**Background**

A rental firm hires out mapping equipment to surveyors, quarries and farms. Its customers have no runway, cover areas too large for a multicopter, and bring units back dusty and knocked about. The firm needs a battery-powered fixed-wing survey drone that takes off and lands vertically.

**Goals**

- Carry a payload of 1.5 kg that looks straight down. Boxes up to 95 × 95 × 95 mm go in from above.
- Map for 90 minutes on a charge with a 0.55 kg camera, including take-off and landing, with 15 % left in the battery.
- Hover on 1,200 W with that camera.
- Reach 25 m/s, to get home against wind.
- One person gets it ready with at most one hand tool. It stands unaided at every stage.
- Wing ends, tail, rotor blades and the control surfaces' actuators break most often. The depot changes them with hand tools, without repairing the rest of the airframe.
- The operator can stop all rotors from outside, without opening anything.

**Constraints**

- Volume: 400 a year.
- Take-off mass: at most 9 kg at full payload.
- Packing: no piece longer than 1.05 m, to lie across a van's load bay.
- Loads: gusts and pull-ups of 3 g at full payload.
- Supply: lithium-ion, 21.6 V nominal, to suit the firm's chargers.
- Ground: mown grass and firm tracks, in dry weather.
- Cost: at most €3,500 to build, without the camera. Choice of processes and suppliers is open.

## Design

I start from a mass budget of 7.1 kg with the 0.55 kg camera. At full payload that becomes 7.1 − 0.55 + 1.5 = 8.05 kg, or 79 N. This weight must hang on rotors, then on a wing at 3 g, and still pack into 1.05 m.

**Hover and cruise from the same motors**

Four lift rotors and a separate cruise propeller are the simple answer. The fifth motor, its controller and its blades weigh about 207 + 50 + 20 = 277 g, and all four lift motors ride idle. If the front pair tilts forward instead, I add two servos of 67 g each and buy one motor fewer, which also serves the cost aim. A tail-sitter needs no tilting, but it would stand a two-metre wing upright in the wind. I tilt the front pair.

The rotors sit on two booms at x = ±283 mm, 725 mm apart fore and aft. The rear discs then pass 80 mm from the centreline, where the fuselage is about 62 mm half-wide. With the balance point near y = 99, the front pair carries (518 − 99)/725 = 58 % of the weight. At full payload that is 23 N a front rotor and 17 N a rear one, against 47 N and 40 N available.

Front blades are 14 × 8.5 inches, because they also pull in cruise: 0.216 m of pitch at 158 turns a second is 34 m/s. The rear ones only lift, so they are larger and flatter, 16 × 5.4. Full thrust takes the motors' peak torques, 1.1 and 0.82 N·m. In proportion, a front motor needs about 1.1 × 23/47 = 0.54 N·m in hover and is rated for 0.65; a rear one needs 0.35 of its 0.55. Each runs on two 5 × 11 × 5 bearings. A front blade pulls on its pivot with 0.010 kg × (995 rad/s)² × 0.075 m, about 740 N. So it turns on a 5 mm shoulder held in both yoke and cap.

The thrust line cuts the tilt axis, so the tilt servo doesn't carry thrust as torque. It lifts the cradle, 0.3 kg × 9.81 × 0.05 m = 0.15 N·m, and resists side force on the disc. Even 8 N there, 85 mm out, adds 0.68. The servo gives 1.0 N·m continuously and 2.9 at stall. It has an output on each side, so two aluminium cheeks share the thrust. It has no brake and holds under power.

**A wing that packs**

Halves joined at the centreline would be 1,052 mm long before any spar, which is too much. I join the wing just outside the booms, at x = 297. An outer wing with its protruding spars is then 1,052 − 140 = 912 mm long. The tail comes off as well, leaving a centre section of about 900 mm, measured over the lower aerial and with the blades folded in.

Two carbon spars, nominally 12 × 10 and 10 × 8 mm, slide into cross tubes of 14 × 12 and 12 × 10. At 3 g the cross tubes see 3 × 34 N × 0.43 m = 44 N·m beside the fuselage, which they share: 44,000 × 7/(868 + 527) = 220 MPa. At the joint the spars see 27 N·m and about 210 MPa. Lift acts near the main pair, though; alone it would see 44,000 × 7/868 = 355 MPa and, at the joint, 27,000 × 5.95/493 = 326 MPa. Carbon tube with its fibres lengthwise bears 600 MPa or more, so that lay-up goes on the order.

Bolts at the wing joint would cost time and get lost. A steel leaf on the inner rib drops behind a barb on the outer one and is lifted by a finger; the electrical plug mates in the same push. The tail uses three M3 screws, the only ones turned in the field.

**Foam with a skeleton**

Laid-up composite skins would be tougher, but hours of handwork on each of 400 aircraft don't fit the price. Moulded foam does. It can't carry point loads, so tubes, ribs and plywood take them. The fuselage is split on its centre plane so that a core can leave each half, and the wing stubs and wings are open below for spars and leads, then closed by glued panels. Trailing edges stay at 3 mm, the thinnest that foam fills.

Plywood stiffeners, laser-cut from 3 mm sheet, hang the trays and the equipment deck on the cross tubes. The tubes stand 112 mm apart, face to face, and the payload goes down between them. That is close to the balance point: another 0.95 kg at y = 138 moves it only 5 mm. The battery tray is 90 mm longer than the pack, worth 2.15 × 90/7.1 = 27 mm of balance, so that I can trim for a light or a dense foam grade.

The ribs are injection-moulded ASA. Each of the four needs its own tool for 400 a year, but they are thin shells 305 mm long, which would take up much room in a printer, and ASA stands sunlight. The tail rings are printed in nylon: their screw holes face three ways, and tools with three slides each wouldn't pay at 400 of each. Tilt frames and motor plates are milled; cheeks, rear plates and hub caps are flat and laser-cut.

The booms are stock square carbon tube, 20 × 20 × 1, each on two M4 bolts. The worst bending is at the rear bolt. Full thrust gives 40 N × 336 mm = 13.4 N·m, about 42 MPa in the drilled section. A 3 g landing puts 3 × 79 N × 104/330 = 75 N on the rear legs; if one takes it all with the rotors still lifting, that is 75 N × 148 mm + 17 N × 336 mm = 16.8 N·m, about 52 MPa. A hole's edge in lengthwise fibre can see seven times that, 364 MPa, still below 600. The legs are printed in nylon, 8 mm thick, and glued under the booms in saddles. Half that load sideways, 37 N × 123 mm = 4.6 N·m, puts about 12 MPa in one, where printed nylon bears some 45. A plain bolt would crush the tube and work loose as the plastic creeps, so its preload runs through an aluminium sleeve and bush.

Control surfaces use bought 12 mm servos. The aileron is the hardest to move: at 25 m/s about 0.25 × 383 Pa × 0.022 m² × 0.055 m = 0.12 N·m at full travel, against 0.12 continuous and 0.35 at stall.

**Leads, assembly and the depot**

The battery is a 21.6 V, 25 Ah pack rated for 225 A. Every drive at its peak takes 195 A. Power leads run behind the stiffeners, through the wing stubs and along the booms; phase leads hang in a loop at each tilt joint. A shrouded switch on the fuselage's starboard side opens the power board's MOSFETs and stops all four rotors, while servos and autopilot stay alive.

The cabin frame is glued up in the open, set in one fuselage half, and shut in by the other. The cross tubes follow, then on each side in turn the inner rib, loom, stub panel, boom and wing, and then the tail.

Each surface servo has a plug at its case. The aileron's sits behind a screwed cover, and the tail's peel out of hot-melt. Tilt servos and speed controllers are worse: their leads pass above a glued panel, so a change means drawing a lead through the duct or splicing it.

**Check against the brief**

- Payload 1.5 kg: met on thrust, with twice the hover load available at the front rotors.
- Payload box: met for size, but not yet for straps. The opening is 112 mm between the tubes and under a 112 mm hatch. Strap slots for the 76 mm wide camera alone would not hold a wider box, and the tray is glued in, so it has a second row for 95 mm. Such a box needs 408 mm of strap all round, so a pair of 480 mm straps must be added to the parts list, which has only 330 mm ones for the payload; they are threaded through the lens opening. A box 95 mm long lies under 14 mm of each strap's width.
- 90 minutes: to be tested. 540 Wh less 15 %, less three minutes of hover, leaves 275 W for cruise. The drag of the stopped rear rotors and of the legs under the booms is the unknown. With a drag coefficient of 1, the legs' 2 × 8 × 123 mm take 0.4 N at 18 m/s, or about 14 W at 50 % overall efficiency.
- 1,200 W in hover: to be tested. Ideal power is about 570 W; at 50 % overall efficiency that makes 1,140 W.
- 25 m/s: to be tested.
- One tool: met, a hex key for the tail.
- Standing unaided: to be tested. With one wing on and battery, camera and tail off, rear pads under the fuselage would only just hold, with 3.3 kg × 67 mm against 0.40 kg × 533 mm, and grass is seldom level. So the rear feet are legs under the booms, which put the tipping edge about 125 mm out: 3.3 × 125 = 413 against 0.40 × 475 = 190. Their glued saddles are to be drop-tested.
- Depot changes: met for wings, tail, blades and surface servos.
- Stopping the rotors from outside: met in function. But the switch lies only about 45 mm outside a front rotor's circle and 100 mm below it, so with the rotors turning they should be stopped by radio before anyone reaches for it. The radio has its own lead to the power board, which feeds it and lets it open the MOSFETs without the autopilot's help, so that a hung autopilot sends nobody to the switch. Only a stop pulse does this; a lost link or a broken lead leaves the rotors running. Then only the switch is left, so it must move well clear of the discs before release. After a pulse the MOSFETs stay open, though the switch still stands at RUN, until it has been to STOP and back.
- 9 kg: met on the budget, 8.05 kg. A foam five times as dense would add about 1.8 kg and break the limit, so density goes on the drawing.
- 1.05 m: met, 912 mm.
- 3 g: the tubes pass on paper, at 355 of 600 MPa; the glued joints are to be proof-loaded.
- 21.6 V: met.
- Grass and tracks: not yet met on grass, to be tested on tracks. The belly clears flat ground by only 10 mm and the lens by 15 mm, less than mown grass stands, so the pads and legs must first grow longer.
- €3,500: not costed; a priced parts list, with tooling, has to show it. Foam mouldings, stock tubes, bought servos and the tilting pair serve it.

Two more weaknesses stay open. The neutral point is estimated at y = 116, so the stability margin is thin and has to be proved in flight at full payload. In light foam the pack must therefore sit 45 mm further forward, for which the tray has room: 2.15 × 45/7.1 = 14 mm more, with 60 % of the weight on the front pair. And the flush static ports make the airspeed read about 3 % low when fast and 16 % low at the stall, which the autopilot corrects on a curve that flights have yet to confirm.

design.py (build123d, millimetres) builds the pieces and their assembly, and ends with product, the parts list, where each made piece names the folder of its shop programs. Its other words: bodies: what moves as one, the first standing still; joins: how the copies of a body hold; joints: a tree, each at 0 in the pose drawn; loops: pins that close a linkage; cables: drawn only; order: each copy with the way it comes from, and how far; show: about six seconds of the product at work; yearly: how many are made in a year; spec: the ratings, loads, sizes and flows of such a product; drives: what moves each axis; tools: tool points with their payload; balances: it walks, flies, swims or balances. Part 1 of 3:

FILE: design.py
"""Tilt-rotor survey aircraft of moulded foam. x: to the port tip, y: aft of the wing's leading edge, z: up from the floor.
The airframe's pieces share this datum; handed ones are drawn for port and mirrored."""

import math
from bisect import bisect
from collections import namedtuple
from functools import cache
from itertools import accumulate

from build123d import *


PORT, STARBOARD = 1, -1
SIDES = (PORT, STARBOARD)
X, Y, Z = Vector(1, 0, 0), Vector(0, 1, 0), Vector(0, 0, 1)
LOW, HIGH = ((Align.CENTER, Align.CENTER, end) for end in (Align.MIN, Align.MAX))
CUT = Mode.SUBTRACT
GLUE, DRAFT = 0.1, 1

# Fuselage rows: y, half width, belly, back, height of the widest line
BODY = [(-295, 4, 56, 62, 59), (-292, 15, 49, 71, 60), (-281, 32, 41, 87, 61), (-238, 59, 27, 113, 66), (-160, 86, 16, 145, 76), (-60, 100, 10, 172, 88),
        (60, 103, 10, 195, 97), (200, 99, 10, 190, 101), (340, 86, 17, 172, 104), (460, 70, 29, 163, 108), (577, 54, 44, 155, 112),
        (700, 40, 68, 140, 114), (800, 27, 87, 131, 115), (878, 9, 104, 125, 115)]
FULLNESS = 2.4
ROOM = [(-268, 8, 54, 70, 62), (-258, 33, 45, 86, 64), (-232, 50, 37, 103, 67), (-160, 76, 26, 134, 76), (-60, 91, 20, 162, 88), (60, 94, 20, 185, 97),
        (200, 90, 20, 180, 101), (340, 77, 26, 162, 104), (460, 61, 38, 153, 108), (580, 44, 54, 145, 112)]
TAIL_ROOM = [(586, 46, 52, 147, 112), (645, 40, 63, 141, 113), (700, 33, 75, 133, 114), (758, 26, 86, 128, 114)]

# Aerofoil rows: station, leading edge y and z, trailing edge y and z, thickness, camber
EDGE = 3  # the thinnest trailing edge that foam fills
ROOT = (0, 165, 305, 141, 36, 12)
STUB_END, JOINT_X, WING_X, TIP_X = 266, 297, 315, 1050
STUB = [(-2, -46, 154, 346, 138, 54, 10), (55, -38, 156, 340, 138, 52, 10), (78, -16, 161, 323, 140, 46, 11), (100, -6, 164, 312, 140, 41, 12), (130, -3, 165, 308, 141, 39, 12), (STUB_END, *ROOT)]
WING = [(WING_X, *ROOT), (630, 13, 164, 271, 144, 30, 10), (925, 25, 163, 239, 147, 25, 8), (970, 35, 164, 237, 149, 22, 7), (998, 59, 167, 238, 155, 18, 5),
        (1020, 100, 172, 240, 163, 13, 3), (1038, 156, 179, 244, 173, 9, 2), (TIP_X, 205, 185, 249, 181, 5, 0)]
TAIL_Z, TAIL_X = 116, 48
TAILPLANE = [(x, front, TAIL_Z, back, TAIL_Z, thick, 0) for x, front, back, thick in
             ((-2, 660, 870, 25), (30, 668, 869, 24), (42, 684, 867, 21), (60, 691, 866, 20), (160, 711, 866, 17), (272, 733, 866, 14), (295, 744, 866, 12), (305, 775, 865, 6))]
FIN = [(z, front, 0, back, 0, thick, 0) for z, front, back, thick in  # drawn lying flat, like a tailplane
       ((119, 604, 876, 32), (146, 622, 874, 26), (168, 652, 872, 23), (195, 676, 871, 21), (285, 710, 868, 17), (375, 743, 865, 13), (399, 759, 865, 11), (408, 785, 864, 6))]
FIN_FOOT = [(145, 684), (137.5, 810), (137.5, 880), (420, 880), (420, 640), (178, 640), (178, 675)]  # z, y: where the fin parts from its saddle
FIN_UPRIGHT, FIN_PLACE = (Plane((0, 0, 0), x_dir=side * Z, z_dir=-side * X).location for side in SIDES)  # as drawn, and mirrored to starboard

# Spars: y, z, outside diameter, inner and outer end; their cross tubes are 2 larger
MAIN_SPAR, REAR_SPAR = (75, 167, 12, 140, 790), (200, 158.5, 10, 180, 500)
SPARS = (MAIN_SPAR, REAR_SPAR)
CROSS_END, FUNNEL = JOINT_X - 3, 1.5  # the cross tubes stop on a lip in each inner rib, which funnels the spar in
TAIL_SPAR_Y, TAIL_SPAR_D, TAIL_SPAR_L = 786, 6, 480
FIN_SPAR_Y, FIN_SPAR_D, FIN_SPAR_Z = 773, 8, (100, 210)
BLOCK_Z, BLOCK_W, BLOCK_WALL, KEEL_Z, KEEL_X = (97, 132), 40, 2.5, 124, 9

# Inside the fuselage
BAY_X, PLY, SHEET = 63, 3, 2
BAY = [(-138, 35), (205, 35), (220, 54), (342, 54), (342, 116), (228, 139), (214, 172), (186, 172), (90, 181), (60, 181), (46, 143), (-138, 103)]
STIFFENER = [(-135, 38), (203, 38), (218, 57), (339, 57), (339, 113), (225, 136), (212, 169), (188, 169), (184, 150), (92, 150), (88, 178), (62, 178), (55, 146), (16, 146), (-135, 100)]
STIFFENER_PEGS, PEG_SLOT = ((75, 70), (307, 80)), 2  # the rear one stands in a slot
FRAMES = ((-140, -124), (-30, -16), (62, 88), (190, 210), (300, 314))
WIRE_WAYS = (((-32, 90), (91, 121)), ((188, 212), (91, 143)))  # y and z of the gaps in the frames; the stiffener covers them
RISER, RISER_X = [(100, 138), (162, 138), (162, 166), (100, 166)], 84  # from behind the stiffener up into the duct
DUCT = [(92, 155), (182, 152), (182, 171), (135, 179), (92, 182)]
NOSE_CELL = [(16, 159), (58, 157), (58, 181), (16, 174)]
STUB_X, STUB_Y, STUB_FLOOR, STUB_CELLS, CORE_END, FOAM_DRAFT = 108, (24, 216), 135, ((32, 60), (90, 182)), 118, 2  # outboard of STUB_X the stub is open below, and shut by a panel
DROP_X, DROP_Y = 258, (102, 160)
PEGS = ((-280, 62), (-200, 27), (-70, 16), (215, 16), (420, 30), (420, 160.5), (540, 44.5))
TAIL_PEGS = ((775, 89.5), (825, 108))
PEG_D, PEG_H = 6, 4
TRAY_Z, DECK_Z, SHELF_Z, TAB = 41, 62, 100, 24
# Pack right forward, the aircraft balances at about y = 99, ahead of its neutral point at 116; in foam as light as EPO it does so with the pack about 90 further aft
BATTERY_Y, BATTERY, BATTERY_GAP, BATTERY_TRAVEL, HANDLE = -102, (88, 176, 74), 2.5, 90, (70, 16, 14)
CAMERA_Y, CAMERA, LENS_D, LENS_L, CAMERA_PAD, WIDE_BOX = 138, (76, 106, 48), 62, 36, 8, 95  # between the cross tubes, where a payload of 108 x 108 x 110 goes straight down
STRAP_W, STRAP_T, STRAP_STATIONS, CAMERA_STRAPS = 20, 1.2, (-124, -44, 36), (CAMERA_Y - 43, CAMERA_Y + 43)
BATTERY_STRAPS, FINGER_WINDOW = STRAP_STATIONS[:2], (62, 44)
TRAY_TABS, CAMERA_TABS, DECK_TABS, TAB_LEAD = (-114, -50, 36), (112, 168), (240, 316), 1
DECK_Y, PILOT_Y, RADIO_Y, GNSS_Y = (199, 338), 316, 395, 460
SHELF, RAIL, RAIL_JAW = [(74, 362), (58, 490)], 10, 7
BOARD, BOARD_Y, SPACER_H = (116, 96, 2), 244, 10
BOARD_HOLES = [(side * x, y) for x, y in ((33, -35), (27, 0), (30, 31.5)) for side in SIDES]
PACK_PADS, PACK_HOLE = ((4, -39), (-20, -39)), 5.2  # plus and minus, for 8 AWG
MOTOR_PLUGS = [(side * x, 0) for side in SIDES for x in (38, 16)]  # front, rear
SERVO_ROW, TILT_SOCKET, AILERON_SOCKET, ELEVATOR_SOCKET = 41.5, 38, 24.5, 12  # y, then x on each side; the rudder's socket is in the middle
SIGNAL_SOCKET, CAMERA_SOCKET, PILOT_SOCKET, SWITCH_SOCKET, RADIO_SOCKET = (0, 31.5), (18, 31.5), (52, 0), (-48, -16), (4, 15)
QS8, XT60 = (32, 14.5, 44, 16, 8), (16, 8.2, 24, 7.2, 4.3)  # mated pairs: width, depth, height, pin pitch, pin
PACK_PLUG, PACK_FLANGE, PACK_SCREWS = (35, 134), (48, 5), 41  # y and z on the port stiffener, just under the hatch

# Hatch and outside fittings
HATCH_X, HATCH_Y, LEDGE = 56, (-238, 355), 7
SEAT = [(-256, 96), (-205, 96), (-132, 124), (20, 157), (250, 157), (374, 145)]
MAGNET_Y, MAGNET_D, MAGNET_H = -224, 15, 4
LATCH = Location((0, 338, 172.5), (-6, 0, 0))
LATCH_THROW, LATCH_PLATE, LATCH_W, LATCH_WELL, LATCH_SCREWS = 8, (28, 32), 18, (15, 26, 9), (22, 25)
LATCH_BOLT, BOLT_TIP, KNOB_Y = (-15, -11), 25, (-4, -1)
KEEPER_Y, KEEPER_W, KEEPER_FOOT, KEEPER_Z, KEEPER_SLOT = (18.6, 31), 20, 28, (-20, -16), 11
SPINE_X = 22
SPINE_TOP = [(-188, 127), (-150, 141), (-60, 165), (0, 180), (30, 186), (60, 188), (150, 186), (200, 183), (250, 178), (305, 170)]
SPINE_FOOT = [(305, 159), (250, 160), (210, 166), (95, 166), (85, 175.5), (65, 175.5), (55, 166), (20, 161), (-60, 146), (-120, 133), (-165, 122), (-188, 122)]
PAD_R, PAD_W, PAD_H = 47, 20, 26
PAD_X, PAD_FLOOR, PAD_EDGE = 58, 7, 8
LEG_Y, LEG_FOOT, LEG_T, LEG_SADDLE = (284, 324), (322, 338), 8, (2, 4, 8)  # under the booms, so that it stands with one wing on; the saddle's cheeks, floor and depth
SWITCH_AT, AERIALS, AERIAL_SWEEP = (93, -85, 122), ((58.5, 528, 124), (55, 554, 100)), (0, 35)  # the lower whip clears the ground to 8 degrees nose-up
RING_Y, RING_T, RING_WEB, RING_RIM, LUG_W, LUG_L = 577, 6, 2, 4, 14, 12
LUGS = (((0, 156.5), Z), ((54, 95), X), ((-54, 95), -X))  # x and z on the skin, and the way out
LUG_T, TONGUE_T, LUG_SINK, TONGUE_PLAY = 8, 8, 3, (0, 0.2, 0.2)
TAIL_PLUG_Z = 68
LOCK_Y, LOCK_Z, LOCK_X, LOCK, LOCK_FOOT = 700, 152, 10, (20, 18, 2.5), 140

# Wing
PANEL_Z, SKIN = 160, 6
PANEL = [(310, 40), (810, 40), (810, 110), (650, 110), (650, 188), (540, 200), (520, 214), (310, 214)]
CELLS, CELL_Y = ((321, 420), (430, 530), (540, 640)), (90, 180)
CHANNEL_Y, CHANNEL_Z = 95, 163
PITOT_X, PITOT_Z, PITOT_Y, PITOT_D, PITOT_BOSS_Y, PITOT_COLLAR = 760, 164, (0, 44), 4, 15, (8, 4)
SENSOR, SENSOR_X, HOSE_D, HOSE_Z = (20, 18, 10), 21, 2.5, 158.3  # the sensor lies beside the aileron's servo
STATIC_PORT, STATIC_D = 5, 3  # flush under the wing at mid-chord: it reads 3 % low at speed and 16 % low at the stall, on a curve that the autopilot corrects
HOSE_WAY = [(755, 60), (765, 60), (765, 93), (728, 106), (728, 112), (710, 112), (710, 92), (755, 79)]
LIGHT_X, LIGHT_Y, LIGHT_Z = 1043, (200, 236), 181
LIGHT_WAY = [(800, CHANNEL_Y, CHANNEL_Z), (850, 104, 156), (950, 130, 155.5), (985, 156, 157.5), (1010, 180, 163), (1030, 203, 171.5), (LIGHT_X, 218, 178.5)]
PLUG_Y, PLUG_Z, PLUG = 134, 166, (22, 9, 14)
RIB_WALL, RIB_GAP, SADDLE_END = 1.6, 0.3, 286  # the gap closes as the wing is pushed home, so that the catch drops with 0.45 to spare
RIB_STATIONS = [0.01, 0.025, 0.05, 0.1, 0.2, 0.3, 0.4, 0.5, 0.6, 0.7, 0.8, 0.9, 0.97]  # of the chord
CATCH_Y, CATCH_Z, CATCH_X, CATCH_W, CATCH_T = 100, 188, (281, 310), 9, 0.6  # it lets go at about 10 N, and springs back from 25
CATCH_SCREW_X, BARB_X = 285, (301, 306)
CATCH_LIFT, CATCH_BEND, CATCH_TAB, CATCH_R, CATCH_PRELOAD = 35, 2.5, 4, 2, 0.2
CATCH_WINDOW = (BARB_X[0] - 0.4 - CATCH_SCREW_X, BARB_X[1] + 0.15 - CATCH_SCREW_X)

# Control surfaces: frame on the hinge line (X along, Y aft), length, hinges and horn along it, droop of the section, height of the servo's shaft
Flap = namedtuple("Flap", "frame length hinges horn droop rise")
AILERON = Flap(Location((548, 221, 154.5), (0, 0, -4.5)), 398, (40, 220, 360), 160, 7, 3)
ELEVATOR = Flap(Location((62, 819, TAIL_Z)), 186, (20, 160), 43, 0, -3)
RUDDER = Flap(Location((138, 814, 0)), 238, (54, 174), 80, 0, -3)
FLAPS = [(AILERON, PORT, Location()), (AILERON, STARBOARD, Location()), (ELEVATOR, PORT, Location()), (ELEVATOR, STARBOARD, Location()), (RUDDER, STARBOARD, FIN_PLACE)]
FLAP_GAP, BEVEL, HINGE_D, HINGE_LEG = 1, 35, 3, 18
ARM, LINK, ARM_T, BALL_H, SOCKET_L, ROD_L = 15, 60, 2, 5, 16, 42
SERVO, SERVO_SHAFT, SERVO_TOP, SERVO_LUGS = (24, 12, 27), 6, 5, 33
LEAD_OUT, LEAD_UP, LEAD_AHEAD = 28, 4.5, 30
SERVO_PLUG, PLUG_PROUD = (7, 9.8, 4.1), 3  # JST XH, three ways
COVER, COVER_AT, COVER_SCREWS = (86, 50, 1), (0, -5), (76, 40)
BOSS_D, BOSS_H = 7, 8

# Booms and rotors
BOOM_X, BOOM_Z, BOOM, BOOM_WALL, BOOM_R, BOOM_Y = 283, 137, 20, 1, 1.5, (-168, 545)
BOOM_TOP, SPIGOT, SPIGOT_EDGE = BOOM_Z + BOOM / 2, 17.8, 0.3
BOOM_BOLTS, BOLT_Z, FRAME_SCREWS = (48, 182), 160, (-160, -115)
BUSH_D, BUSH_FLATS, BUSH_RIM = 7, 12, 2.5
SLEEVE_D, SLEEVE_BORE, SLEEVE_FLANGE, SLEEVE_RIM, SLEEVE_EDGE = 6.5, 4.2, 8.4, 1, 0.3
SPRUE_Y, SPRUE_Z = (160, BOOM_BOLTS[1]), 163  # on the inner and the outer rib's joint face: the first faces the dimple, the second the hollow behind a bolt tower
DIMPLE_D, DIMPLE_H = 6, 0.8
TILT_Y, REAR_Y = -207, 518
TILT_CASE, TILT_LUGS = (-10, 30), [(y, z) for y in (-14, 34) for z in (-5, 5)]  # standard servo: 40 x 20, holes 48 x 10
FRAME_X, FRAME_NOSE, FRAME_H, FRAME_TAIL, POCKET_R = (-10, 12), -19, 25, 101, 2
FRAME_HOLE_X, FRAME_HOLE_D, FRAME_SLOT, FRAME_WINDOW, LUG_THREAD = 4, 7, (69.5, 33, 11), (40.4, 20.4), 9
SHOULDER, RELIEF_R = BOOM_Y[0] - TILT_Y, 2
RELIEFS = [(SHOULDER + 1.4, way * (SPIGOT / 2 + 1.1)) for way in (-1, 1)]  # let the tube reach the shoulder
CHEEK_X, CHEEK_T, DISC_PCD = 24, 2.5, 14
PLATE_Z, PLATE_T, PLATE_W, PLATE_SCREW_Y, PLATE_THREAD, PLATE_HOLE, SINK_D = 23, 5, 32, 11, 7.5, 10, 6.72
Motor = namedtuple("Motor", "d base can crown seat stack circle clock windows")
FRONT_MOTOR = Motor(42, 9, 38, 44, 47, (35, 13, 33), 25, 45, 5)
REAR_MOTOR = Motor(53, 5.5, 25, 28, 29.5, (46, 11, 21), 30, 0, 6)
SHAFT_D, BEARING_D, BEARING_H, SLOTS, POLES, TOOTH_W = 5, 11, 5, 12, 14, 3  # 685 bearings
HUB_L, HUB_W, YOKE_T, EYE_T, CAP_T, HUB_BOSS, HUB_WINDOW, HUB_SCREW, BLADE_BOLT, HUB_PILOT = 48, 14, 6.5, 5, 2, 20, 4.4, 6, 17.5, 4
WASHER_D, WASHER_BORE, THRUST_T = 10, 5.3, 1  # a spring washer under the blade's eye, a nylon washer over it
WAVE_FREE, WAVE_GAP = 1, 0.7  # so it presses with 18 N: about 25 N mm of friction, against 8 of a blade's weight; drawn as a plain ring of its fitted height
FORK = WAVE_GAP + EYE_T + THRUST_T
HUB_TOP = YOKE_T + FORK + CAP_T
PIVOT_D, PIVOT_L, BLADE_BOLT_D, PIVOT_THREAD = 5, 10, 4, 5  # the plain shoulder lies in cap and yoke: 750 N at 9500 rpm bend it to 120 MPa
PIVOT_SEAT = HUB_TOP + 0.05 - PIVOT_L  # the bolt tightens on its shoulder, not on the cap
BLADE_FOLD, SEAT_THREAD = 106, 6  # a blade folds either way until its neck meets the yoke
NECK = [(20, -4.5, 0, 4.5, 0, 4.5, 0), (27, -5.5, 0.5, 5.5, -0.5, 4.5, 0)]
FRONT_BLADE = [*NECK, (42, -11, 5, 12, -7, 4, 1), (62, -14, 6, 16, -9, 3.4, 1.2), (100, -12, 4, 14, -5, 2.6, 1), (145, -7, 2, 9, -2, 1.7, 0.6), (172, -3, 1, 5, -1, 1, 0.3), (178, 0, 0.3, 4, -0.5, 0.7, 0)]
REAR_BLADE = [*NECK, (42, -11, 3, 13, -5, 3.6, 1), (65, -15, 4, 21, -7, 3, 1.3), (110, -13, 3, 16, -3, 2.3, 1), (165, -8, 2, 10, -1, 1.6, 0.6), (193, -5, 1, 7, -1, 1.1, 0.3), (203, 1, -6, 7, -8, 0.8, 0)]
BLADE_ANGLES = (28, -4, 34, 136)  # port front, starboard front, port rear, starboard rear
ESC, ESC_Y = (12, 66, 25), (-29, 359)
TAPE_W, TAPE_T, ESC_TAPES, LEAD_TAPES = 18, 0.4, (-50, -8, 336, 382), (-98, 440, 460)
PHASE_D, PHASE_PITCH = 3, 3.4


# ---------------------------------------------------------------- drawing aids

def block(x, y, z):
    return Solid.make_box(x[1] - x[0], y[1] - y[0], z[1] - z[0], Plane((x[0], y[0], z[0])))


def about(middle, size):
    return middle - size / 2, middle + size / 2


def core_pin(d, start, way, length):
    return Solid.make_cylinder(d / 2, length, Plane(start, z_dir=way))


def outline(points, radius=0):
    with BuildSketch() as sketch:
        with BuildLine():
            Polyline(*points, close=True)
        make_face()
        if radius:
            fillet(sketch.vertices(), radius)
    return sketch.sketch


def oblong(u, v, radius=0):
    return outline([(u[0], v[0]), (u[1], v[0]), (u[1], v[1]), (u[0], v[1])], radius)


def disc(u, v, d):
    with BuildSketch() as sketch:
        with Locations((u, v)):
            Circle(d / 2)
    return sketch.sketch


def prism(plane, shape, span, draft=0):
    with BuildPart() as part:
        with BuildSketch(plane.offset(span[0])):
            add(shape)
        extrude(amount=span[1] - span[0], taper=draft)
    return part.part.solid()


def handed(shape, side):
    return shape if side == PORT else shape.mirror(Plane.YZ)


def at(origin, z_dir=Z, x_dir=None, side=PORT):
    """The place of a symmetric piece, given for port."""
    flip = lambda v: Vector(side * Vector(v).X, Vector(v).Y, Vector(v).Z)
    return Plane(flip(origin), x_dir=flip(x_dir or (Y if abs(Vector(z_dir).X) > 0.9 else X)), z_dir=flip(z_dir)).location


def between(rows, count):
    """Rows at even steps, on curves that pass through the given ones and never overshoot them."""
    steps = [math.hypot(b[0] - a[0], max(abs(v - u) for u, v in zip(a[1:], b[1:]))) for a, b in zip(rows, rows[1:])]
    rates = [[(v - u) / h for u, v in zip(a, b)] for a, b, h in zip(rows, rows[1:], steps)]
    slopes = [rates[0], *([2 * p * q / (p + q) if p * q > 0 else 0 for p, q in zip(a, b)] for a, b in zip(rates, rates[1:])), rates[-1]]
    out = []
    for i in range(count):
        s, k = i * sum(steps) / (count - 1), 0
        while k < len(steps) - 1 and s > steps[k]:
            s, k = s - steps[k], k + 1
        t, h = s / steps[k], steps[k]
        out.append([(1 + 2 * t) * (1 - t) ** 2 * a + t * (1 - t) ** 2 * h * p + t * t * (3 - 2 * t) * b + t * t * (t - 1) * h * q
                    for a, b, p, q in zip(rows[k], rows[k + 1], slopes[k], slopes[k + 1])])
    return out


def foil_point(row, s, face, edge=EDGE):
    """On a NACA four-digit section, s of the chord back; face: 1 above, -1 below, 0 the mean line."""
    x, y0, z0, y1, z1, thick, camber = row
    mean = (0.8 * s - s * s) / 0.16 if s < 0.4 else (0.2 + 0.8 * s - s * s) / 0.36
    half = 5 * thick * (0.2969 * math.sqrt(s) - 0.126 * s - 0.3516 * s ** 2 + 0.2843 * s ** 3 - 0.1036 * s ** 4) + edge / 2 * s
    return Vector(x, y0 + s * (y1 - y0), z0 + s * (z1 - z0) + camber * mean + face * half)


def foil(row, edge=EDGE, count=10):
    points = [foil_point(row, (k / count) ** 2, 1 if k < 0 else -1, edge) for k in range(-count, count + 1)]
    return Wire([Edge.make_spline(points, parameters=list(range(len(points)))), Edge.make_line(points[-1], points[0])])


def oval(row):
    """The port half of a fuselage section, which reaches 1 past the middle."""
    y, half, belly, back, mid = row
    power = 2 / FULLNESS
    fine = [Vector((half + 1) * abs(math.sin(t)) ** power * (0 < k < 200) - 1, y, mid + ((back if k < 100 else belly) - mid) * abs(math.cos(t)) ** power)
            for k, t in ((k, k * math.pi / 200) for k in range(201))]
    run = [0, *accumulate((b - a).length for a, b in zip(fine, fine[1:]))]
    spots = [(bisect(run, s := run[-1] * k / 10) - 1, s) for k in range(1, 10)]
    points = [fine[0], *(fine[i] + (fine[i + 1] - fine[i]) * ((s - run[i]) / (run[i + 1] - run[i])) for i, s in spots), fine[-1]]
    ways = [Vector(way, 0, -math.tan(math.radians(DRAFT))) * (run[-1] / 10) for way in (1, -1)]
    return Wire([Edge.make_spline(points, ways, parameters=list(range(11)), scale=False), Edge.make_line(points[-1], points[0])])


def aerofoil(rows, count, edge=EDGE, points=10):
    return Solid.make_loft([foil(row, edge, points) for row in between(rows, count)])


def port_of(y0, y1):
    return block((0, 400), (y0, y1), (-10, 450))


# ---------------------------------------------------------------- the skin

@cache
def body_skin():
    return Solid.make_loft([oval(row) for row in between(BODY, 64)])


@cache
def body_room():
    return Solid.make_loft([oval(row) for row in between(ROOM, 36)]).moved(Pos(-0.5, 0, 0))


@cache
def stub_skin():
    return aerofoil(STUB, 18)


@cache
def fore_skin():
    return (body_skin() + stub_skin()) & port_of(-400, RING_Y)


@cache
def wing_skin():
    return aerofoil(WING, 40)


@cache
def tailplane_skin():
    return aerofoil(TAILPLANE, 26)


@cache
def fin_skin():
    return aerofoil(FIN, 28)


def fin_zone():
    return prism(Plane.XY, outline(FIN_FOOT), (-30, 30))


@cache
def cone_skin():
    saddle = (fin_skin() - fin_zone()).solid().moved(FIN_UPRIGHT)
    root = tailplane_skin() & block((-5, TAIL_X), (600, 900), (50, 200))
    heel = block((-5, EDGE + 1), (830, 875), (118, FIN_FOOT[1][0]))  # as thick as foam needs
    return (body_skin() + root + saddle + heel) & port_of(RING_Y + 2 * RING_T, 900)


def both_halves(half):
    return (half + half.mirror(Plane.YZ)).solid()


# ---------------------------------------------------------------- fuselage and hatch

def hatch_plan(inset):
    x, front, back = HATCH_X - inset, HATCH_Y[0] + inset, HATCH_Y[1] - inset
    with BuildSketch() as plan:
        add(outline([(x, back), (-x, back), (-x, -150), (24 - x, front), (x - 24, front), (x, -150)]))
        corners = plan.vertices().group_by(Axis.Y)
        for group, radius in zip(corners, (34, 200, 34)):
            fillet([v for v in plan.vertices() if abs(v.Y - group[0].Y) < 0.01], radius - inset)
    return plan.sketch


def over_seat(drop=0):
    return prism(Plane.YZ, outline([*((y, z - drop) for y, z in SEAT), (SEAT[-1][0], 215), (SEAT[0][0], 215)]), (-120, 120))


def lug_frame(k):
    (x, z), out = LUGS[k]
    return Plane((x, RING_Y - LUG_L / 2, z), x_dir=Y, z_dir=out).location


def pad_seat(height):
    """About the pad's sole, and open to the outside."""
    x = (-PAD_W / 2, 50)
    return core_pin(2 * (PAD_R + GLUE), (x[0], 0, PAD_R), X, x[1] - x[0]) & block(x, about(0, 120), (-5, height))


def shelf_rail(section):
    """Along the shelf's edge; the section is given from its lower corner."""
    return Solid.make_loft([Wire.make_polygon([(x + u, y, SHELF_Z + v) for u, v in section]) for x, y in SHELF])


def shelf_plan(grow=0):
    (x0, y0), (x1, y1) = SHELF
    return outline([(x0 + grow, y0 - grow), (x1 + grow, y1 + grow), (-x1 - grow, y1 + grow), (-x0 - grow, y0 - grow)], 4)


def pegs(spots, grow=0):
    """Cones on the port half; grown and mirrored, they are the starboard half's sockets."""
    return [Solid.make_cone(PEG_D / 2 + grow, PEG_D / 2 - 0.5 + grow, PEG_H + 1 + grow, Plane((1, y, z), z_dir=-X)) for y, z in spots]


@cache
def fuselage_room():
    """Hollow between foam frames, which carry the plywood stiffener"""
    with BuildPart() as room:
        add(body_room())
        add([part for y in FRAMES for part in block((BAY_X, 120), y, (0, 200)).cut(*(block((0, 130), *way) for way in WIRE_WAYS)).solids()], mode=CUT)
        add(block((-5, 120), about(0, 100), (0, PAD_H + PAD_FLOOR)), mode=CUT)
        add(shelf_rail([(-RAIL, -RAIL_JAW), (RAIL, -RAIL_JAW - 1), (RAIL, PLY + RAIL_JAW + 1), (-RAIL, PLY + RAIL_JAW)]), mode=CUT)
        add(over_seat(9), mode=CUT)
        add(prism(Plane.YZ, outline(BAY, 3), (-1, BAY_X), DRAFT))
        add([peg.moved(Pos(BAY_X, 0, 0)) for peg in pegs(STIFFENER_PEGS)], mode=CUT)
    return room.part.solid()


def battery_well():
    """Lets the battery's nose past the hatch's ledge"""
    width, length = (size + 2 * BATTERY_GAP for size in BATTERY[:2])
    return prism(Plane.XY, oblong(about(0, width), about(BATTERY_Y, length), 12), (80, 135))


def fuselage_cores(side):
    """What the core forms, from the seam outward."""
    inside = block((-1, 300), (-300, 600), (0, 215))
    cores = [fuselage_room(),
             prism(Plane.XY, hatch_plan(0), (90, 215)) & over_seat() & inside,
             prism(Plane.XY, hatch_plan(LEDGE), (80, 215)) & over_seat(12) & block((-1, 300), (MAGNET_Y + 14, 600), (0, 215)),
             battery_well() & inside,
             *(prism(Plane.YZ, outline(cell, 6), (-1, end), DRAFT) for cell, end in ((DUCT, CORE_END), (NOSE_CELL, STUB_X - 6), (RISER, RISER_X))),
             *(Solid.make_cone(d / 2 + 3, d / 2 + 1 + GLUE, CORE_END + 1, Plane((-1, y, z), z_dir=X)) for y, z, d, *_ in SPARS),
             prism(Plane.XY, shelf_plan(GLUE), (SHELF_Z, SHELF_Z + PLY + GLUE)) & inside,
             shelf_rail([(-RAIL - 1, -2.5), (4 - RAIL, 0), (4 - RAIL, PLY + GLUE), (-RAIL - 1, PLY + 2.5)]),  # the slot's lead-in
             core_pin(LENS_D + 8, (0, CAMERA_Y, 0), Z, 36),
             core_pin(MAGNET_D + GLUE, (0, MAGNET_Y, SEAT[0][1] - MAGNET_H), Z, 5),
             *(block((-1, w / 2 + GLUE), (10, KEEPER_Y[1] + GLUE), (KEEPER_Z[0] - GLUE, top)).moved(LATCH) for w, top in ((KEEPER_W, 3), (KEEPER_FOOT, KEEPER_Z[1] + GLUE))),
             *(block((-LUG_L / 2 - GLUE, LUG_L), about(0, LUG_W + 2 * GLUE), (-30, 8)).moved(lug_frame(k)) for k in (0, 1))]
    if side == PORT:
        return [*cores, *(core_pin(6.5, (30, y, z), X, x - 30) for x, y, z in AERIALS)]
    return [*cores, block((70, 110), about(SWITCH_AT[1], 22.2), about(SWITCH_AT[2], 7.2)), *(peg.mirror(Plane.YZ) for peg in pegs(PEGS, GLUE))]


def fuselage_dents(side):
    """What the cavity forms, from outside."""
    dents = [pad_seat(PAD_H).moved(Pos(PAD_X, 0, 0))]
    if side == PORT:
        return [*dents, *(core_pin(13, spot, X, 10) for spot in AERIALS)]
    return [*dents, block((SWITCH_AT[0], 112), about(SWITCH_AT[1], 32.4), about(SWITCH_AT[2], 10.4))]


def stub_plan(gap=0):
    return oblong((STUB_X + gap, STUB_END + 10), (STUB_Y[0] + gap, STUB_Y[1] - gap), 3)


def stub_recess(gap=0):
    return prism(Plane.XY, stub_plan(gap), (STUB_FLOOR, PANEL_Z), FOAM_DRAFT)


def stub_cell(y):
    return oblong((STUB_X + 4, STUB_END + 10), y, 5)


def tube_groove(spar, way):
    y, z, d = spar[:3]
    return spar_groove((y, z, d + 2), (STUB_X + 1, STUB_END + 9), way)


def stub_cores():
    """What the slide forms, from below: the panel's recess, the cells and the cross tubes' grooves"""
    under_skin = stub_skin().moved(Pos(1, 0, -SKIN))
    return [stub_recess(), *(prism(Plane.XY, stub_cell(y), (PANEL_Z - 2, 200), FOAM_DRAFT) & under_skin for y in STUB_CELLS), *(tube_groove(spar, -1) for spar in SPARS)]


def stub_panel_outside():
    return stub_skin() & stub_recess(2 * GLUE)


def stub_panel_dents():
    over_skin = stub_skin().moved(Pos(1, 0, SKIN))
    return [prism(Plane.XY, stub_cell(STUB_CELLS[1]), (STUB_FLOOR, 200)) & over_skin, tube_groove(REAR_SPAR, 1), block((DROP_X - 14, STUB_END + 1), DROP_Y, (STUB_FLOOR, PANEL_Z + 1))]


def make_stub_panel(side):  # glued on over the cross tubes and the loom
    return moulding(stub_panel_outside(), stub_panel_dents(), side)


def fuselage_outside(side):
    return fore_skin().fuse(*pegs(PEGS)) if side == PORT else fore_skin()


def make_fuselage(side):
    with BuildPart() as half:
        add(fuselage_outside(side))
        for hollow in fuselage_cores(side) + fuselage_dents(side) + stub_cores():
            add(hollow, mode=CUT)
    return handed(half.part, side)


@cache
def hatch_outside():
    sides = Solid.make_loft([hatch_plan(inset).wire().moved(Pos(0, 0, z)) for inset, z in ((0.3, 90), (1.3, 205))], ruled=True)
    return both_halves(fore_skin() & (sides & over_seat()))


def hatch_cores():
    hollow = body_room() & prism(Plane.XY, hatch_plan(LEDGE + 1), (90, 215)) & port_of(MAGNET_Y + 20, 310)
    nose = BATTERY_Y - BATTERY[1] / 2 - BATTERY_GAP
    slot = outline([(SPINE_TOP[0][0] - 0.5, 100), (SPINE_TOP[0][0] - 0.5, SPINE_TOP[0][1]), *SPINE_TOP[1:-1], (SPINE_TOP[-1][0] + 0.5, SPINE_TOP[-1][1]), (SPINE_TOP[-1][0] + 0.5, 100)])
    return [both_halves(hollow), block((-60, 60), (nose, nose + 40), (90, BATTERY_Z + BATTERY[2] + 2)),
            *(block((-60, 60), about(y, d + 12), (140, z + d / 2 + 2.5)) for y, z, d, *_ in SPARS),
            *(prism(Plane.YZ, Pos(0, GLUE) * slot, about(side * SPINE_X, PLY + 2 * GLUE)) for side in SIDES),
            core_pin(MAGNET_D + GLUE, (0, MAGNET_Y, SEAT[0][1] - 1), Z, MAGNET_H + 1)]


def hatch_dents():
    return [(block(about(0, LATCH_W + 2 * GLUE), (-15.1, 20), (-17, 6)) + block(about(0, LATCH_PLATE[0] + 2 * GLUE), (-LATCH_PLATE[1] / 2 - GLUE, 20), (-7, 6))).moved(LATCH)]


def make_hatch():
    with BuildPart() as hatch:
        add(hatch_outside())
        for hollow in hatch_cores() + hatch_dents():
            add(hollow, mode=CUT)
    return hatch.part


def make_hatch_spine():
    """Two keep the hatch from bowing under suction. Drawn flat: x and y are the aircraft's y and z"""
    with BuildPart() as spine:
        with BuildSketch():
            add(outline(SPINE_TOP + SPINE_FOOT))
        extrude(amount=PLY)
    return spine.part


def latch_screws():
    return [(u * LATCH_SCREWS[0] / 2, v * LATCH_SCREWS[1] / 2) for u in (-1, 1) for v in (-1, 1)]


def make_latch_case():
    """The knob stands in a well that takes a fingertip; four screws hold the face plate."""
    with BuildPart() as case:
        with BuildSketch(Plane.XY.offset(-7)):
            RectangleRounded(*LATCH_PLATE, 3)
        extrude(amount=7.5)
        add(block(about(0, LATCH_W), about(0, 30), (-17, -7)))
        with BuildSketch(Plane.XY.offset(-LATCH_WELL[2])):
            RectangleRounded(*LATCH_WELL[:2], 1)
        extrude(amount=LATCH_WELL[2] + 1, mode=CUT)
        add([block(about(0, 7.2), (-6 - LATCH_THROW, 16), (LATCH_BOLT[0] - 0.05, LATCH_BOLT[1] + 0.05)),
             block(about(0, 5.2), (KNOB_Y[0] - LATCH_THROW, KNOB_Y[1]), (LATCH_BOLT[1], 1 - LATCH_WELL[2]))], mode=CUT)
        add([core_pin(1.7, (x, y, -7), Z, 8) for x, y in latch_screws()], mode=CUT)
    return case.part


def make_latch_bolt():
    """The finger that slides it forward hooks under the knob's lip, and lifts the hatch."""
    (low, high), (front, back), floor = LATCH_BOLT, KNOB_Y, GLUE - LATCH_WELL[2]
    with BuildPart() as bolt:
        with BuildSketch(Plane.YZ):
            add(outline([(-6, low), (BOLT_TIP - 2.5, low), (BOLT_TIP, high - 0.6), (BOLT_TIP, high), (-6, high)]))
        extrude(amount=3.5, both=True)
        add(block(about(0, 5), KNOB_Y, (high, floor)))
        with BuildSketch(Plane.YZ):
            add(outline([(front, floor), (back, floor), (back, 0.5), (back + 4, 0.5), (back + 4, 2.5), (front, 2.5)]))
        extrude(amount=LATCH_WELL[0] / 2 - 0.4, both=True)
    return bolt.part


def make_latch_keeper():
    """Flush with the skin, and held under it by its foot; a ramp leads the bolt down to its slot"""
    with BuildPart() as keeper:
        add([block(about(0, KEEPER_W), KEEPER_Y, (KEEPER_Z[0], -0.2)), block(about(0, KEEPER_FOOT), KEEPER_Y, KEEPER_Z)])
        with BuildSketch(Plane.YZ):
            add(outline([(KEEPER_Y[0], LATCH_BOLT[1] + 1.5), (BOLT_TIP + 1, 0), (KEEPER_Y[0], 0)]))
            add(oblong((KEEPER_Y[0], BOLT_TIP + 1), (LATCH_BOLT[0] - 1, LATCH_BOLT[1] + 0.4)))
        extrude(amount=KEEPER_SLOT / 2, both=True, mode=CUT)
    return keeper.part


def make_landing_pad():
    with BuildPart() as pad:
        with BuildSketch(Plane.YZ):
            with Locations((0, PAD_R)):
                Circle(PAD_R)
        extrude(amount=PAD_W / 2, both=True)
        fillet(pad.edges().filter_by(GeomType.CIRCLE), PAD_EDGE)
        split(bisect_by=Plane.XY.offset(PAD_H), keep=Keep.BOTTOM)
    return pad.part


# ---------------------------------------------------------------- plates and equipment in the fuselage

def make_stiffener():
    """Hangs the trays and the deck on the cross tubes. Drawn flat: its x and y are the aircraft's y and z."""
    with BuildPart() as side:
        with BuildSketch():
            add(outline(STIFFENER, 3))
            for y, z, d, *_ in SPARS:
                with Locations((y, z)):
                    Circle(d / 2 + 1 + GLUE, mode=CUT)
            with Locations([(y, TRAY_Z) for y in TRAY_TABS + CAMERA_TABS]):
                Rectangle(TAB + 0.4, SHEET + 0.3, align=(Align.CENTER, Align.MIN), mode=CUT)
            with Locations([(y, DECK_Z) for y in DECK_TABS]):
                Rectangle(TAB + 0.4, PLY + 0.3, align=(Align.CENTER, Align.MIN), mode=CUT)
            for spot, slot in zip(STIFFENER_PEGS, (0, PEG_SLOT)):
                with Locations(spot):
                    SlotOverall(PEG_D + slot, PEG_D, mode=CUT) if slot else Circle(PEG_D / 2, mode=CUT)
            with Locations(PACK_PLUG):
                Rectangle(QS8[0] + 0.4, QS8[1] + 0.4, mode=CUT)
                with GridLocations(PACK_SCREWS, 0, 2, 1):
                    Circle(1.7, mode=CUT)
            for window in ([(-120, 54), (-34, 54), (-34, 110), (-120, 91)], [(-12, 54), (58, 54), (58, 106), (-12, 106)],
                           [(92, 54), (186, 54), (186, 136), (92, 136)], [(216, 76), (298, 76), (298, 112), (216, 127)]):
                add(outline(window, 10), mode=CUT)
        extrude(amount=PLY)
    return side.part


def tabbed(span, tabs):
    """A plate between the stiffeners, with chamfered tabs into their slots."""
    with BuildSketch() as tab:
        Rectangle(2 * BAY_X - 0.4, TAB)
        chamfer(tab.vertices(), TAB_LEAD)
    with BuildSketch() as plate:
        with Locations((0, sum(span) / 2)):
            Rectangle(2 * (BAY_X - PLY), span[1] - span[0])
        with Locations([(0, y) for y in tabs]):
            add(tab.sketch)
    return plate.sketch


def battery_bed(inset):
    """As long as the pack slides; the windows on the straps' lines, through which a finger leads each under the tray, are cut from it later."""
    front, back = about(BATTERY_Y, BATTERY[1] - 2 * inset)
    return oblong(about(0, BATTERY[0] - 2 * inset), (front, back + BATTERY_TRAVEL), 10 - inset)


def finger_windows():
    with BuildSketch() as windows:
        with Locations([(0, y) for y in STRAP_STATIONS]):
            RectangleRounded(*FINGER_WINDOW, 10)
    return windows.sketch


def make_battery_tray():
    with BuildPart() as tray:
        with BuildSketch():
            add(battery_bed(0))
            add(tabbed((BAY[0][0], BATTERY_Y + BATTERY[1] / 2 + BATTERY_TRAVEL + 1), TRAY_TABS))
            with Locations([(x, y) for x in about(0, BATTERY[0] + 3) for y in STRAP_STATIONS]):
                Rectangle(3, STRAP_W + 2, mode=CUT)
            add(finger_windows(), mode=CUT)
        extrude(amount=SHEET)
    return tray.part


def make_camera_tray():
    with BuildPart() as tray:
        with BuildSketch():
            add(tabbed(about(CAMERA_Y, CAMERA[1] + 14), CAMERA_TABS))
            with Locations((0, CAMERA_Y)):
                Circle(LENS_D / 2 + 1, mode=CUT)
            with Locations([(x, y) for width in (CAMERA[0], WIDE_BOX) for x in about(0, width + 3) for y in CAMERA_STRAPS]):
                Rectangle(3, STRAP_W + 2, mode=CUT)
        extrude(amount=SHEET)
    return tray.part


def make_deck():
    with BuildPart() as deck:
        with BuildSketch():
            add(tabbed(DECK_Y, DECK_TABS))
            with Locations((0, BOARD_Y)):
                RectangleRounded(40, 72, 10, mode=CUT)
                with Locations(BOARD_HOLES):
                    Circle(1.7, mode=CUT)
        extrude(amount=PLY)
    return deck.part


def make_shelf():
    with BuildPart() as shelf:
        with BuildSketch():
            add(shelf_plan())
            with Locations((-37, RADIO_Y + 8), (37, RADIO_Y + 8)):
                RectangleRounded(28, 58, 10, mode=CUT)
        extrude(amount=PLY)
    return shelf.part


def make_battery_cushion():
    with BuildPart() as cushion:
        with BuildSketch():
            add(battery_bed(1))
            add(finger_windows(), mode=CUT)
        extrude(amount=SHEET)
    return cushion.part


def make_camera_cushion():
    with BuildPart() as cushion:
        with BuildSketch():
            RectangleRounded(CAMERA[0] - 0.4, CAMERA[1], 5)
            Circle(LENS_D / 2 + 0.3, mode=CUT)
        extrude(amount=CAMERA_PAD)
    return cushion.part


def make_pilot_cushion():
    with BuildPart() as cushion:
        with BuildSketch():
            RectangleRounded(90, 40, 5)
        extrude(amount=SHEET)
    return cushion.part


def rounded_case(size, radius):
    with BuildPart() as case:
        Box(*size, align=LOW)
        fillet(case.edges().filter_by(Axis.Z), radius)
    return case.part


def make_battery():
    """With a webbing loop to lift it by."""
    span, width, height = HANDLE
    with BuildPart() as pack:
        add(rounded_case(BATTERY, 10))
        with BuildSketch(Plane.XZ):
            with Locations((0, BATTERY[2])):
                RectangleRounded(span, 2 * height, 10)
                RectangleRounded(span - 2 * STRAP_T, 2 * (height - STRAP_T), 10 - STRAP_T, mode=CUT)
        extrude(amount=width / 2, both=True)
    return pack.part


def make_camera():
    with BuildPart() as camera:
        add(rounded_case(CAMERA, 5))
        with Locations((0, 0, -LENS_L)):
            Cylinder(LENS_D / 2, LENS_L, align=LOW)
            Cone(22, 16, 3, align=LOW, mode=CUT)
    return camera.part


def make_strap(width, height):
    """Threaded through its tray before the hull is shut, it stands open for the load."""
    with BuildPart() as strap:
        with BuildSketch(Plane.XZ):
            with Locations((0, -STRAP_T)):
                Rectangle(width + 2 * STRAP_T, height + STRAP_T, align=(Align.CENTER, Align.MIN))
            Rectangle(width, height, align=(Align.CENTER, Align.MIN), mode=CUT)
        extrude(amount=STRAP_W / 2, both=True)
    return strap.part


def make_strap_end(width):
    """The same strap's free end, drawn tight over the load."""
    with BuildPart() as end:
        Box(width + 2 * STRAP_T, STRAP_W, STRAP_T, align=LOW)
    return end.part


def make_autopilot():
    with BuildPart() as pilot:
        add(rounded_case((94, 44, 17), 4))
        add(rounded_case((38, 38, 31), 3))
        with Locations((-33, 0, 15), (33, 0, 15)):
            with GridLocations(0, 10, 1, 4):
                Box(24, 5, 2, align=LOW, mode=CUT)  # keyed JST-GH sockets, for signals and its own 5 V; no servo current passes here
    return pilot.part


def make_radio():
    return rounded_case((30, 50, 12), 2)


def make_gnss():
    with BuildPart() as puck:
        Cylinder(25, 8, align=LOW)
        Box(25, 25, 14, align=LOW)
    return puck.part


def plug_pins(spot):
    """Of a motor plug: plus, then minus."""
    x, y = spot
    return [(x, v) for v in about(y, XT60[3])]


def make_power_board():
    with BuildPart() as board:
        with BuildSketch():
            Rectangle(*BOARD[:2])
            with Locations(BOARD_HOLES):
                Circle(1.6, mode=CUT)
            with Locations(*PACK_PADS):
                Circle(PACK_HOLE / 2, mode=CUT)
            with Locations([pin for spot in MOTOR_PLUGS for pin in plug_pins(spot)]):
                Circle(XT60[4] / 2 + 0.1, mode=CUT)
        extrude(amount=BOARD[2])
    return board.part


def make_motor_plug():
    """Both halves as one: the lower is soldered to the board, the upper pulls off with its leads"""
    width, depth, height, pitch, pin = XT60
    with BuildPart() as pair:
        Box(depth, width, height, align=LOW)
        chamfer(pair.edges().filter_by(Axis.Z).group_by(Axis.Y)[-1], depth / 4)
        with Locations([(x, y, -3) for x, y in plug_pins((0, 0))]):
            Cylinder(pin / 2, 3, align=LOW)
    return pair.part


def make_battery_plug():
    """Both halves as one: the flanged half is screwed behind the stiffener, the other pulls off with the pack's leads"""
    width, depth, height, pitch, pin = QS8
    with BuildPart() as pair:
        Box(width, depth, height, align=LOW)
        chamfer(pair.edges().filter_by(Axis.Z).group_by(Axis.X)[0], depth / 4)
        with BuildSketch():
            RectangleRounded(PACK_FLANGE[0], depth, 3)
            with GridLocations(PACK_SCREWS, 0, 2, 1):
                Circle(1.5, mode=CUT)
        extrude(amount=-PACK_FLANGE[1])
    return pair.part


def make_arming_switch():
    """The knob is sunk in a shroud."""
    with BuildPart() as switch:
        with BuildSketch():
            RectangleRounded(32, 10, 3)
        extrude(amount=5.5)
        Box(22, 7, 16, align=HIGH)
        with Locations((0, 0, 2.5)):
            Box(22, 7, 3, align=LOW, mode=CUT)
        with Locations((-4, 0, 0)):
            Box(6, 5, 5.5, align=LOW)
    return switch.part


def make_aerial():
    """On an SMA bulkhead: 1/4-36 stud."""
    with BuildPart() as aerial:
        add([core_pin(6.35, (-15, 0, 0), X, 15), core_pin(12, (0, 0, 0), X, 2), core_pin(9, (2, 0, 0), X, 8)])
        with BuildSketch(Plane.XZ):
            add(outline([(10, 7), (14, 7), (16, 5), (16, -12), (14.5, -72), (13, -74), (10, -74)]))
        revolve(axis=Axis((10, 0, 0), Z))
    return aerial.part


# ---------------------------------------------------------------- control surfaces

def servo_y(flap):
    return -math.sqrt(LINK ** 2 - flap.rise ** 2)


def drooped(flap):
    return flap.frame * Rot(-flap.droop, 0, 0)


def at_servo(flap):
    return flap.frame * Pos(flap.horn, servo_y(flap), flap.rise)


def hinge_slots(flap):
    slot = block(about(0, HINGE_D + GLUE), about(0, 2 * HINGE_LEG + 1), (-18, HINGE_D / 2 + GLUE / 2)) + block(about(0, 6), about(0, 6), (-18, 18))
    return [slot.moved(drooped(flap) * Pos(x, 0, 0)) for x in flap.hinges]


def flap_bay(flap):
    """In the fixed surface: the flap's cut-out, the hinge slots and the servo's pocket."""
    length, thick, height = SERVO
    pocket = block((-SERVO_TOP - height - GLUE, -SERVO_TOP + GLUE), (SERVO_SHAFT - length - GLUE, SERVO_SHAFT + GLUE), (-20, thick / 2)).fuse(
        block((-12.2, -9.8), about(SERVO_SHAFT - length / 2, SERVO_LUGS + 0.4), (-20, thick / 2)),
        block((-SERVO_TOP, 4), about(0, 20), (-20, thick / 2)),
        block(about(-LEAD_OUT, 4.4), (-LEAD_AHEAD, 0), (-20, thick / 2)))
    cutout = block((-FLAP_GAP, flap.length + FLAP_GAP), (-FLAP_GAP, 90), (-24, 24))
    return [cutout.moved(flap.frame), *hinge_slots(flap), pocket.moved(at_servo(flap))]


def lead_groove(flap, length):
    way = outline([(-LEAD_OUT + 2, -LEAD_AHEAD - 2), (-LEAD_OUT + 2, -LEAD_AHEAD + 7), (-LEAD_OUT - 2, -LEAD_AHEAD + 7), (-LEAD_OUT - 7, -LEAD_AHEAD + 2),
                   (-LEAD_OUT - length, -LEAD_AHEAD + 2), (-LEAD_OUT - length, -LEAD_AHEAD - 2)])
    return prism(Plane.XY, way, (-20, SERVO[1] / 2)).moved(at_servo(flap))


def flap_outside(flap, skin):
    back = FLAP_GAP + 24 * math.tan(math.radians(BEVEL))
    nose = [(FLAP_GAP, EDGE / 2), (back, 24 + EDGE / 2), (90, 24 + EDGE / 2)]
    return skin & prism(Plane.YZ, outline(nose + [(y, -z) for y, z in nose[::-1]]), (0, flap.length)).moved(flap.frame)


def flap_cores(flap):
    horn = block(about(0, 10.2), (-1, 27.1), (-18, -3.5)) + block(about(0, ARM_T + GLUE), (10.9, 24.1), (-18, 18))
    return [*hinge_slots(flap), horn.moved(drooped(flap) * Pos(flap.horn, 0, 0))]


def moulding(outside, hollows, side):
    with BuildPart() as piece:
        add(outside)
        for hollow in hollows:
            add(hollow, mode=CUT)
    return handed(piece.part, side)


def make_aileron(side):
    return moulding(flap_outside(AILERON, wing_skin()), flap_cores(AILERON), side)


def make_elevator(side):
    return moulding(flap_outside(ELEVATOR, tailplane_skin()), flap_cores(ELEVATOR), side)


def make_rudder():
    return moulding(flap_outside(RUDDER, fin_skin()), flap_cores(RUDDER), STARBOARD)


def make_horn():
    """x aft of the hinge line, z into the flap."""
    with BuildPart() as horn:
        with BuildSketch(Plane.XZ):
            add(outline([(11, 4), (24, 4), (24, -5), (1.8, -ARM - 3), (-2.2, -ARM + 2.7), (9, -5), (11, -5)]))
            with Locations((0, -ARM)):
                Circle(3.5)
                Circle(1.1, mode=CUT)
        extrude(amount=ARM_T / 2, both=True)
        with BuildSketch(Plane.XZ):
            add(oblong((9, 27), (-5, -3.5)))
        extrude(amount=5, both=True, taper=DRAFT)
    return horn.part


def make_hinge_fork():
    with BuildPart() as fork:
        add([core_pin(HINGE_D, (-HINGE_LEG, 0, 0), X, HINGE_LEG - 3.6), block((-3.6, 0), about(0, HINGE_D), about(0, 2.4)), core_pin(4, (0, -2.2, 0), Y, 4.4)])
        add(block((-2.2, 3), about(0, 1.8), about(0, 5)), mode=CUT)
        add(core_pin(1.2, (0, -2, 0), Y, 4))
    return fork.part


def make_hinge_eye():
    with BuildPart() as eye:
        add([core_pin(HINGE_D, (2.6, 0, 0), X, HINGE_LEG - 2.6), block((0, 3), about(0, 1.6), about(0, 2.4)), core_pin(4, (0, -0.8, 0), Y, 1.6)])
        add(core_pin(1.3, (0, -1, 0), Y, 2), mode=CUT)
    return eye.part

def make_servo_case():
    """The shaft along z, the arm's middle at the origin."""
    length, thick, height = SERVO
    with BuildPart() as case:
        with Locations((length / 2 - SERVO_SHAFT, 0, -SERVO_TOP - height)):
            add(rounded_case(SERVO, 1))
        with BuildSketch(Plane.XY.offset(-12)):
            with Locations((length / 2 - SERVO_SHAFT, 0)):
                Rectangle(SERVO_LUGS, thick)
                with GridLocations(SERVO_LUGS - 4.5, 0, 2, 1):
                    Circle(1, mode=CUT)
        extrude(amount=2)
        add(core_pin(11, (0, 0, -SERVO_TOP), Z, 2.5))
        add([core_pin(4.1, (0, 0, -11), Z, 10), make_servo_plug()], mode=CUT)
    return case.part


def make_servo_plug():
    """On the end of the lead that is laid into the foam, so that a servo is changed without cutting either."""
    with BuildPart() as plug:
        with Locations((SERVO[0] - SERVO_SHAFT + PLUG_PROUD, 0, -LEAD_OUT)):
            Box(*SERVO_PLUG, align=(Align.MAX, Align.CENTER, Align.CENTER))
    return plug.part


def make_servo_arm():
    with BuildPart() as arm:
        with BuildSketch():
            Circle(3.5)
            with Locations((ARM, 0)):
                Circle(2.6)
            add(outline([(0, 3.2), (0, -3.2), (ARM, -2.5), (ARM, 2.5)]))
            with Locations((ARM, 0)):
                Circle(1.05, mode=CUT)
        extrude(amount=ARM_T / 2, both=True)
        add([core_pin(4, (0, 0, -10.9), Z, 13), core_pin(7, (0, 0, -2.4), Z, 2)])
    return arm.part


def make_link_ball():
    with BuildPart() as ball:
        Sphere(2.6)
        split(bisect_by=Plane.XY.offset(2), keep=Keep.BOTTOM)
        add(core_pin(3.6, (0, 0, 2 - BALL_H), Z, 1.4))
        Cylinder(1.05, 8, mode=CUT)
    return ball.part


def make_link_socket():
    with BuildPart() as socket:
        Cylinder(4, 2.8)
        add(Solid.make_cone(1.2, 2.2, 4, Plane((3, 0, 0), z_dir=X)))
        add(core_pin(4.4, (7, 0, 0), X, SOCKET_L - 7))
        Sphere(2.65, mode=CUT)
        add(core_pin(2, (8, 0, 0), X, SOCKET_L), mode=CUT)
    return socket.part


def cover_frame():
    return at_servo(AILERON) * Pos(*COVER_AT, -SERVO[1] / 2)


def cover_screws():
    return [(u * COVER_SCREWS[0] / 2, v * COVER_SCREWS[1] / 2) for u in (-1, 1) for v in (-1, 1)]


def sensor_frame():
    return cover_frame() * Pos(SENSOR_X, 0, 0)


def make_servo_cover():  # shuts the servo and the airspeed sensor in their pockets
    with BuildPart() as cover:
        with BuildSketch():
            RectangleRounded(*COVER[:2], 4)
            with Locations(cover_screws()):
                Circle(1.2, mode=CUT)
            with Locations((-COVER_AT[0], -COVER_AT[1])):
                RectangleRounded(6, 22, 2, mode=CUT)
            with Locations((SENSOR_X, STATIC_PORT)):
                Circle(STATIC_D / 2 + 0.15, mode=CUT)
        extrude(amount=COVER[2])
    return cover.part


def make_screw_boss():
    with BuildPart() as boss:
        Cone(BOSS_D / 2, BOSS_D / 2 - 0.15, BOSS_H, align=LOW)
        chamfer(boss.edges().sort_by(Axis.Z)[-1], 0.5)
        Cylinder(0.85, BOSS_H, align=LOW, mode=CUT)
    return boss.part


# ---------------------------------------------------------------- wings

def spar_groove(spar, x, way):
    """Round on the spar, open to one face."""
    y, z, d = spar[:3]
    with BuildSketch() as section:
        with Locations((y, z + way * 15)):
            SlotCenterToCenter(30, d + GLUE, rotation=90)
    return prism(Plane.YZ, section.sketch, x)


def wing_outside():
    return wing_skin() + Solid.make_cone(6, 8, 12, Plane((PITOT_X, PITOT_BOSS_Y, PITOT_Z), z_dir=Y))


def cell_room(x, z):
    return prism(Plane.XY, oblong(x, CELL_Y, 8), z)


def wing_cores():
    """All from below: the panel's recess, cells, spar grooves and lead ways"""
    under_skin = wing_skin().moved(Pos(0, 0, -SKIN))
    cells = [cell_room(x, (PANEL_Z - 2, 200)) & under_skin for x in CELLS]
    light_way = Solid.make_loft([Wire.make_polygon([(x, y - 2.5, 135), (x, y + 2.5, 135), (x, y + 2.5, z + 1.6), (x, y - 2.5, z + 1.6)])
                                 for x, y, z in [*LIGHT_WAY, (LIGHT_X + 1, LIGHT_WAY[-1][1] + 1, LIGHT_WAY[-1][2] + 0.5)]], ruled=True)
    lead = (at_servo(AILERON) * Pos(-LEAD_OUT, 0, 0))
    return [prism(Plane.XY, outline(PANEL, 3), (135, PANEL_Z)), *cells,
            *(spar_groove(spar, (WING_X - 2, spar[4] + 1), -1) for spar in SPARS),
            block((WING_X - 2, CELLS[0][0] + 2), about(PLUG_Y, 24), (150, 172)),
            block((CELLS[0][1] - 12, LIGHT_WAY[0][0] + 2), about(CHANNEL_Y + 1, 14), (150, CHANNEL_Z + 4)), light_way,
            block(about(PITOT_X, 10), (PITOT_Y[1], MAIN_SPAR[0]), (150, PITOT_Z + 4)),
            block(about(0, SENSOR[0] + 0.2), about(0, SENSOR[1] + 0.2), (-14, SENSOR[2])).moved(sensor_frame()), block((-9, 4), (-51, 0), (-14, SERVO[1])).moved(sensor_frame()),
            block((LIGHT_X, TIP_X + 5), LIGHT_Y, (150, 200)),
            *flap_bay(AILERON), block(about(0, 4.4), (-56, -20), (-20, SERVO[1] / 2)).moved(lead),
            block(about(0, COVER[0] + 0.4), about(0, COVER[1] + 0.4), (-14, 0)).moved(cover_frame()),
            *(core_pin(BOSS_D + GLUE, (x, y, -2), Z, BOSS_H + 2).moved(cover_frame()) for x, y in cover_screws())]


def make_wing(side):
    return moulding(wing_outside(), [*wing_cores(), core_pin(PITOT_D, (PITOT_X, PITOT_Y[0], PITOT_Z), Y, PITOT_Y[1] + 2)], side)


def panel_outside():
    with BuildSketch() as plan:
        add(outline(PANEL, 3))
        offset(amount=-2 * GLUE)
    return wing_skin() & prism(Plane.XY, plan.sketch, (135, PANEL_Z))


def panel_dents():
    over_skin = wing_skin().moved(Pos(0, 0, SKIN))
    return [*(cell_room(x, (135, 200)) & over_skin for x in CELLS), spar_groove(REAR_SPAR, (WING_X - 2, REAR_SPAR[4] + 1), 1),
            prism(Plane.XY, outline(HOSE_WAY), (HOSE_Z - 1.5, 170))]


def make_wing_panel(side):
    return moulding(panel_outside(), panel_dents(), side)


def rib_section(x, inset):
    front, front_z, back, back_z, thick, camber = ROOT
    return x, front + inset, front_z, back - inset, back_z, thick - 2 * inset, camber


def rib_ends(rim, face):
    """Station and draft inset at the open rim and at the closed face."""
    return (rim, 0), (face, abs(face - rim) * math.tan(math.radians(DRAFT)))


def rib_body(rim, face):
    return Solid.make_loft([foil(rib_section(x, inset), EDGE - 2 * inset) for x, inset in rib_ends(rim, face)], ruled=True)


def rib_hollow(rim, floor):
    def section(x, inset):
        points = [foil_point((x, *ROOT), s, face) - Z * face * (RIB_WALL + 0.2 + 1.1 * inset) + Y * inset * (1 - 2 * s) for face in (1, -1) for s in RIB_STATIONS[::face]]
        upper, lower = (Edge.make_spline(half, parameters=RIB_STATIONS) for half in (points[:len(RIB_STATIONS)], points[:len(RIB_STATIONS) - 1:-1]))
        return Wire([upper, Edge.make_line(upper @ 1, lower @ 1), lower, Edge.make_line(lower @ 0, upper @ 0)])
    return Solid.make_loft([section(x, inset) for x, inset in rib_ends(rim, floor)], ruled=True)


def drawn(shape, start, end, draft=DRAFT):
    """Along x, slimmer toward the end."""
    return prism(Plane.YZ, shape, (start, end), draft)


def rib_fittings(rim, face, socket_end):
    """Left standing in the hollow: a web and a sleeve at each tube, and the plug's box."""
    return [*(drawn(oblong(about(y, RIB_WALL + 0.4), (135, 195)), face, rim, 0.8) for y, *_ in SPARS),
            *(drawn(disc(y, z, d + 6.4), face, rim, 0.8) for y, z, d, *_ in SPARS),
            drawn(oblong(about(PLUG_Y, PLUG[0] + 4.4), about(PLUG_Z, PLUG[1] + 4.4)), face, socket_end)]


def rib_openings(rim, face, over, tube_end):
    return [*(drawn(disc(y, z, d + over), tube_end, rim, -0.6) for y, z, d, *_ in SPARS),
            drawn(oblong(about(PLUG_Y, PLUG[0] + 0.2), about(PLUG_Z, PLUG[1] + 0.2)), face, rim, -0.6)]


def rib_foot(y, inset, end):
    low, half = BOOM_TOP - 4 + inset, 12 - inset
    return drawn(outline([(y - half, low), (y + half, low), (y + half + 3, low + 13), (y - half - 3, low + 13)]), STUB_END, end)
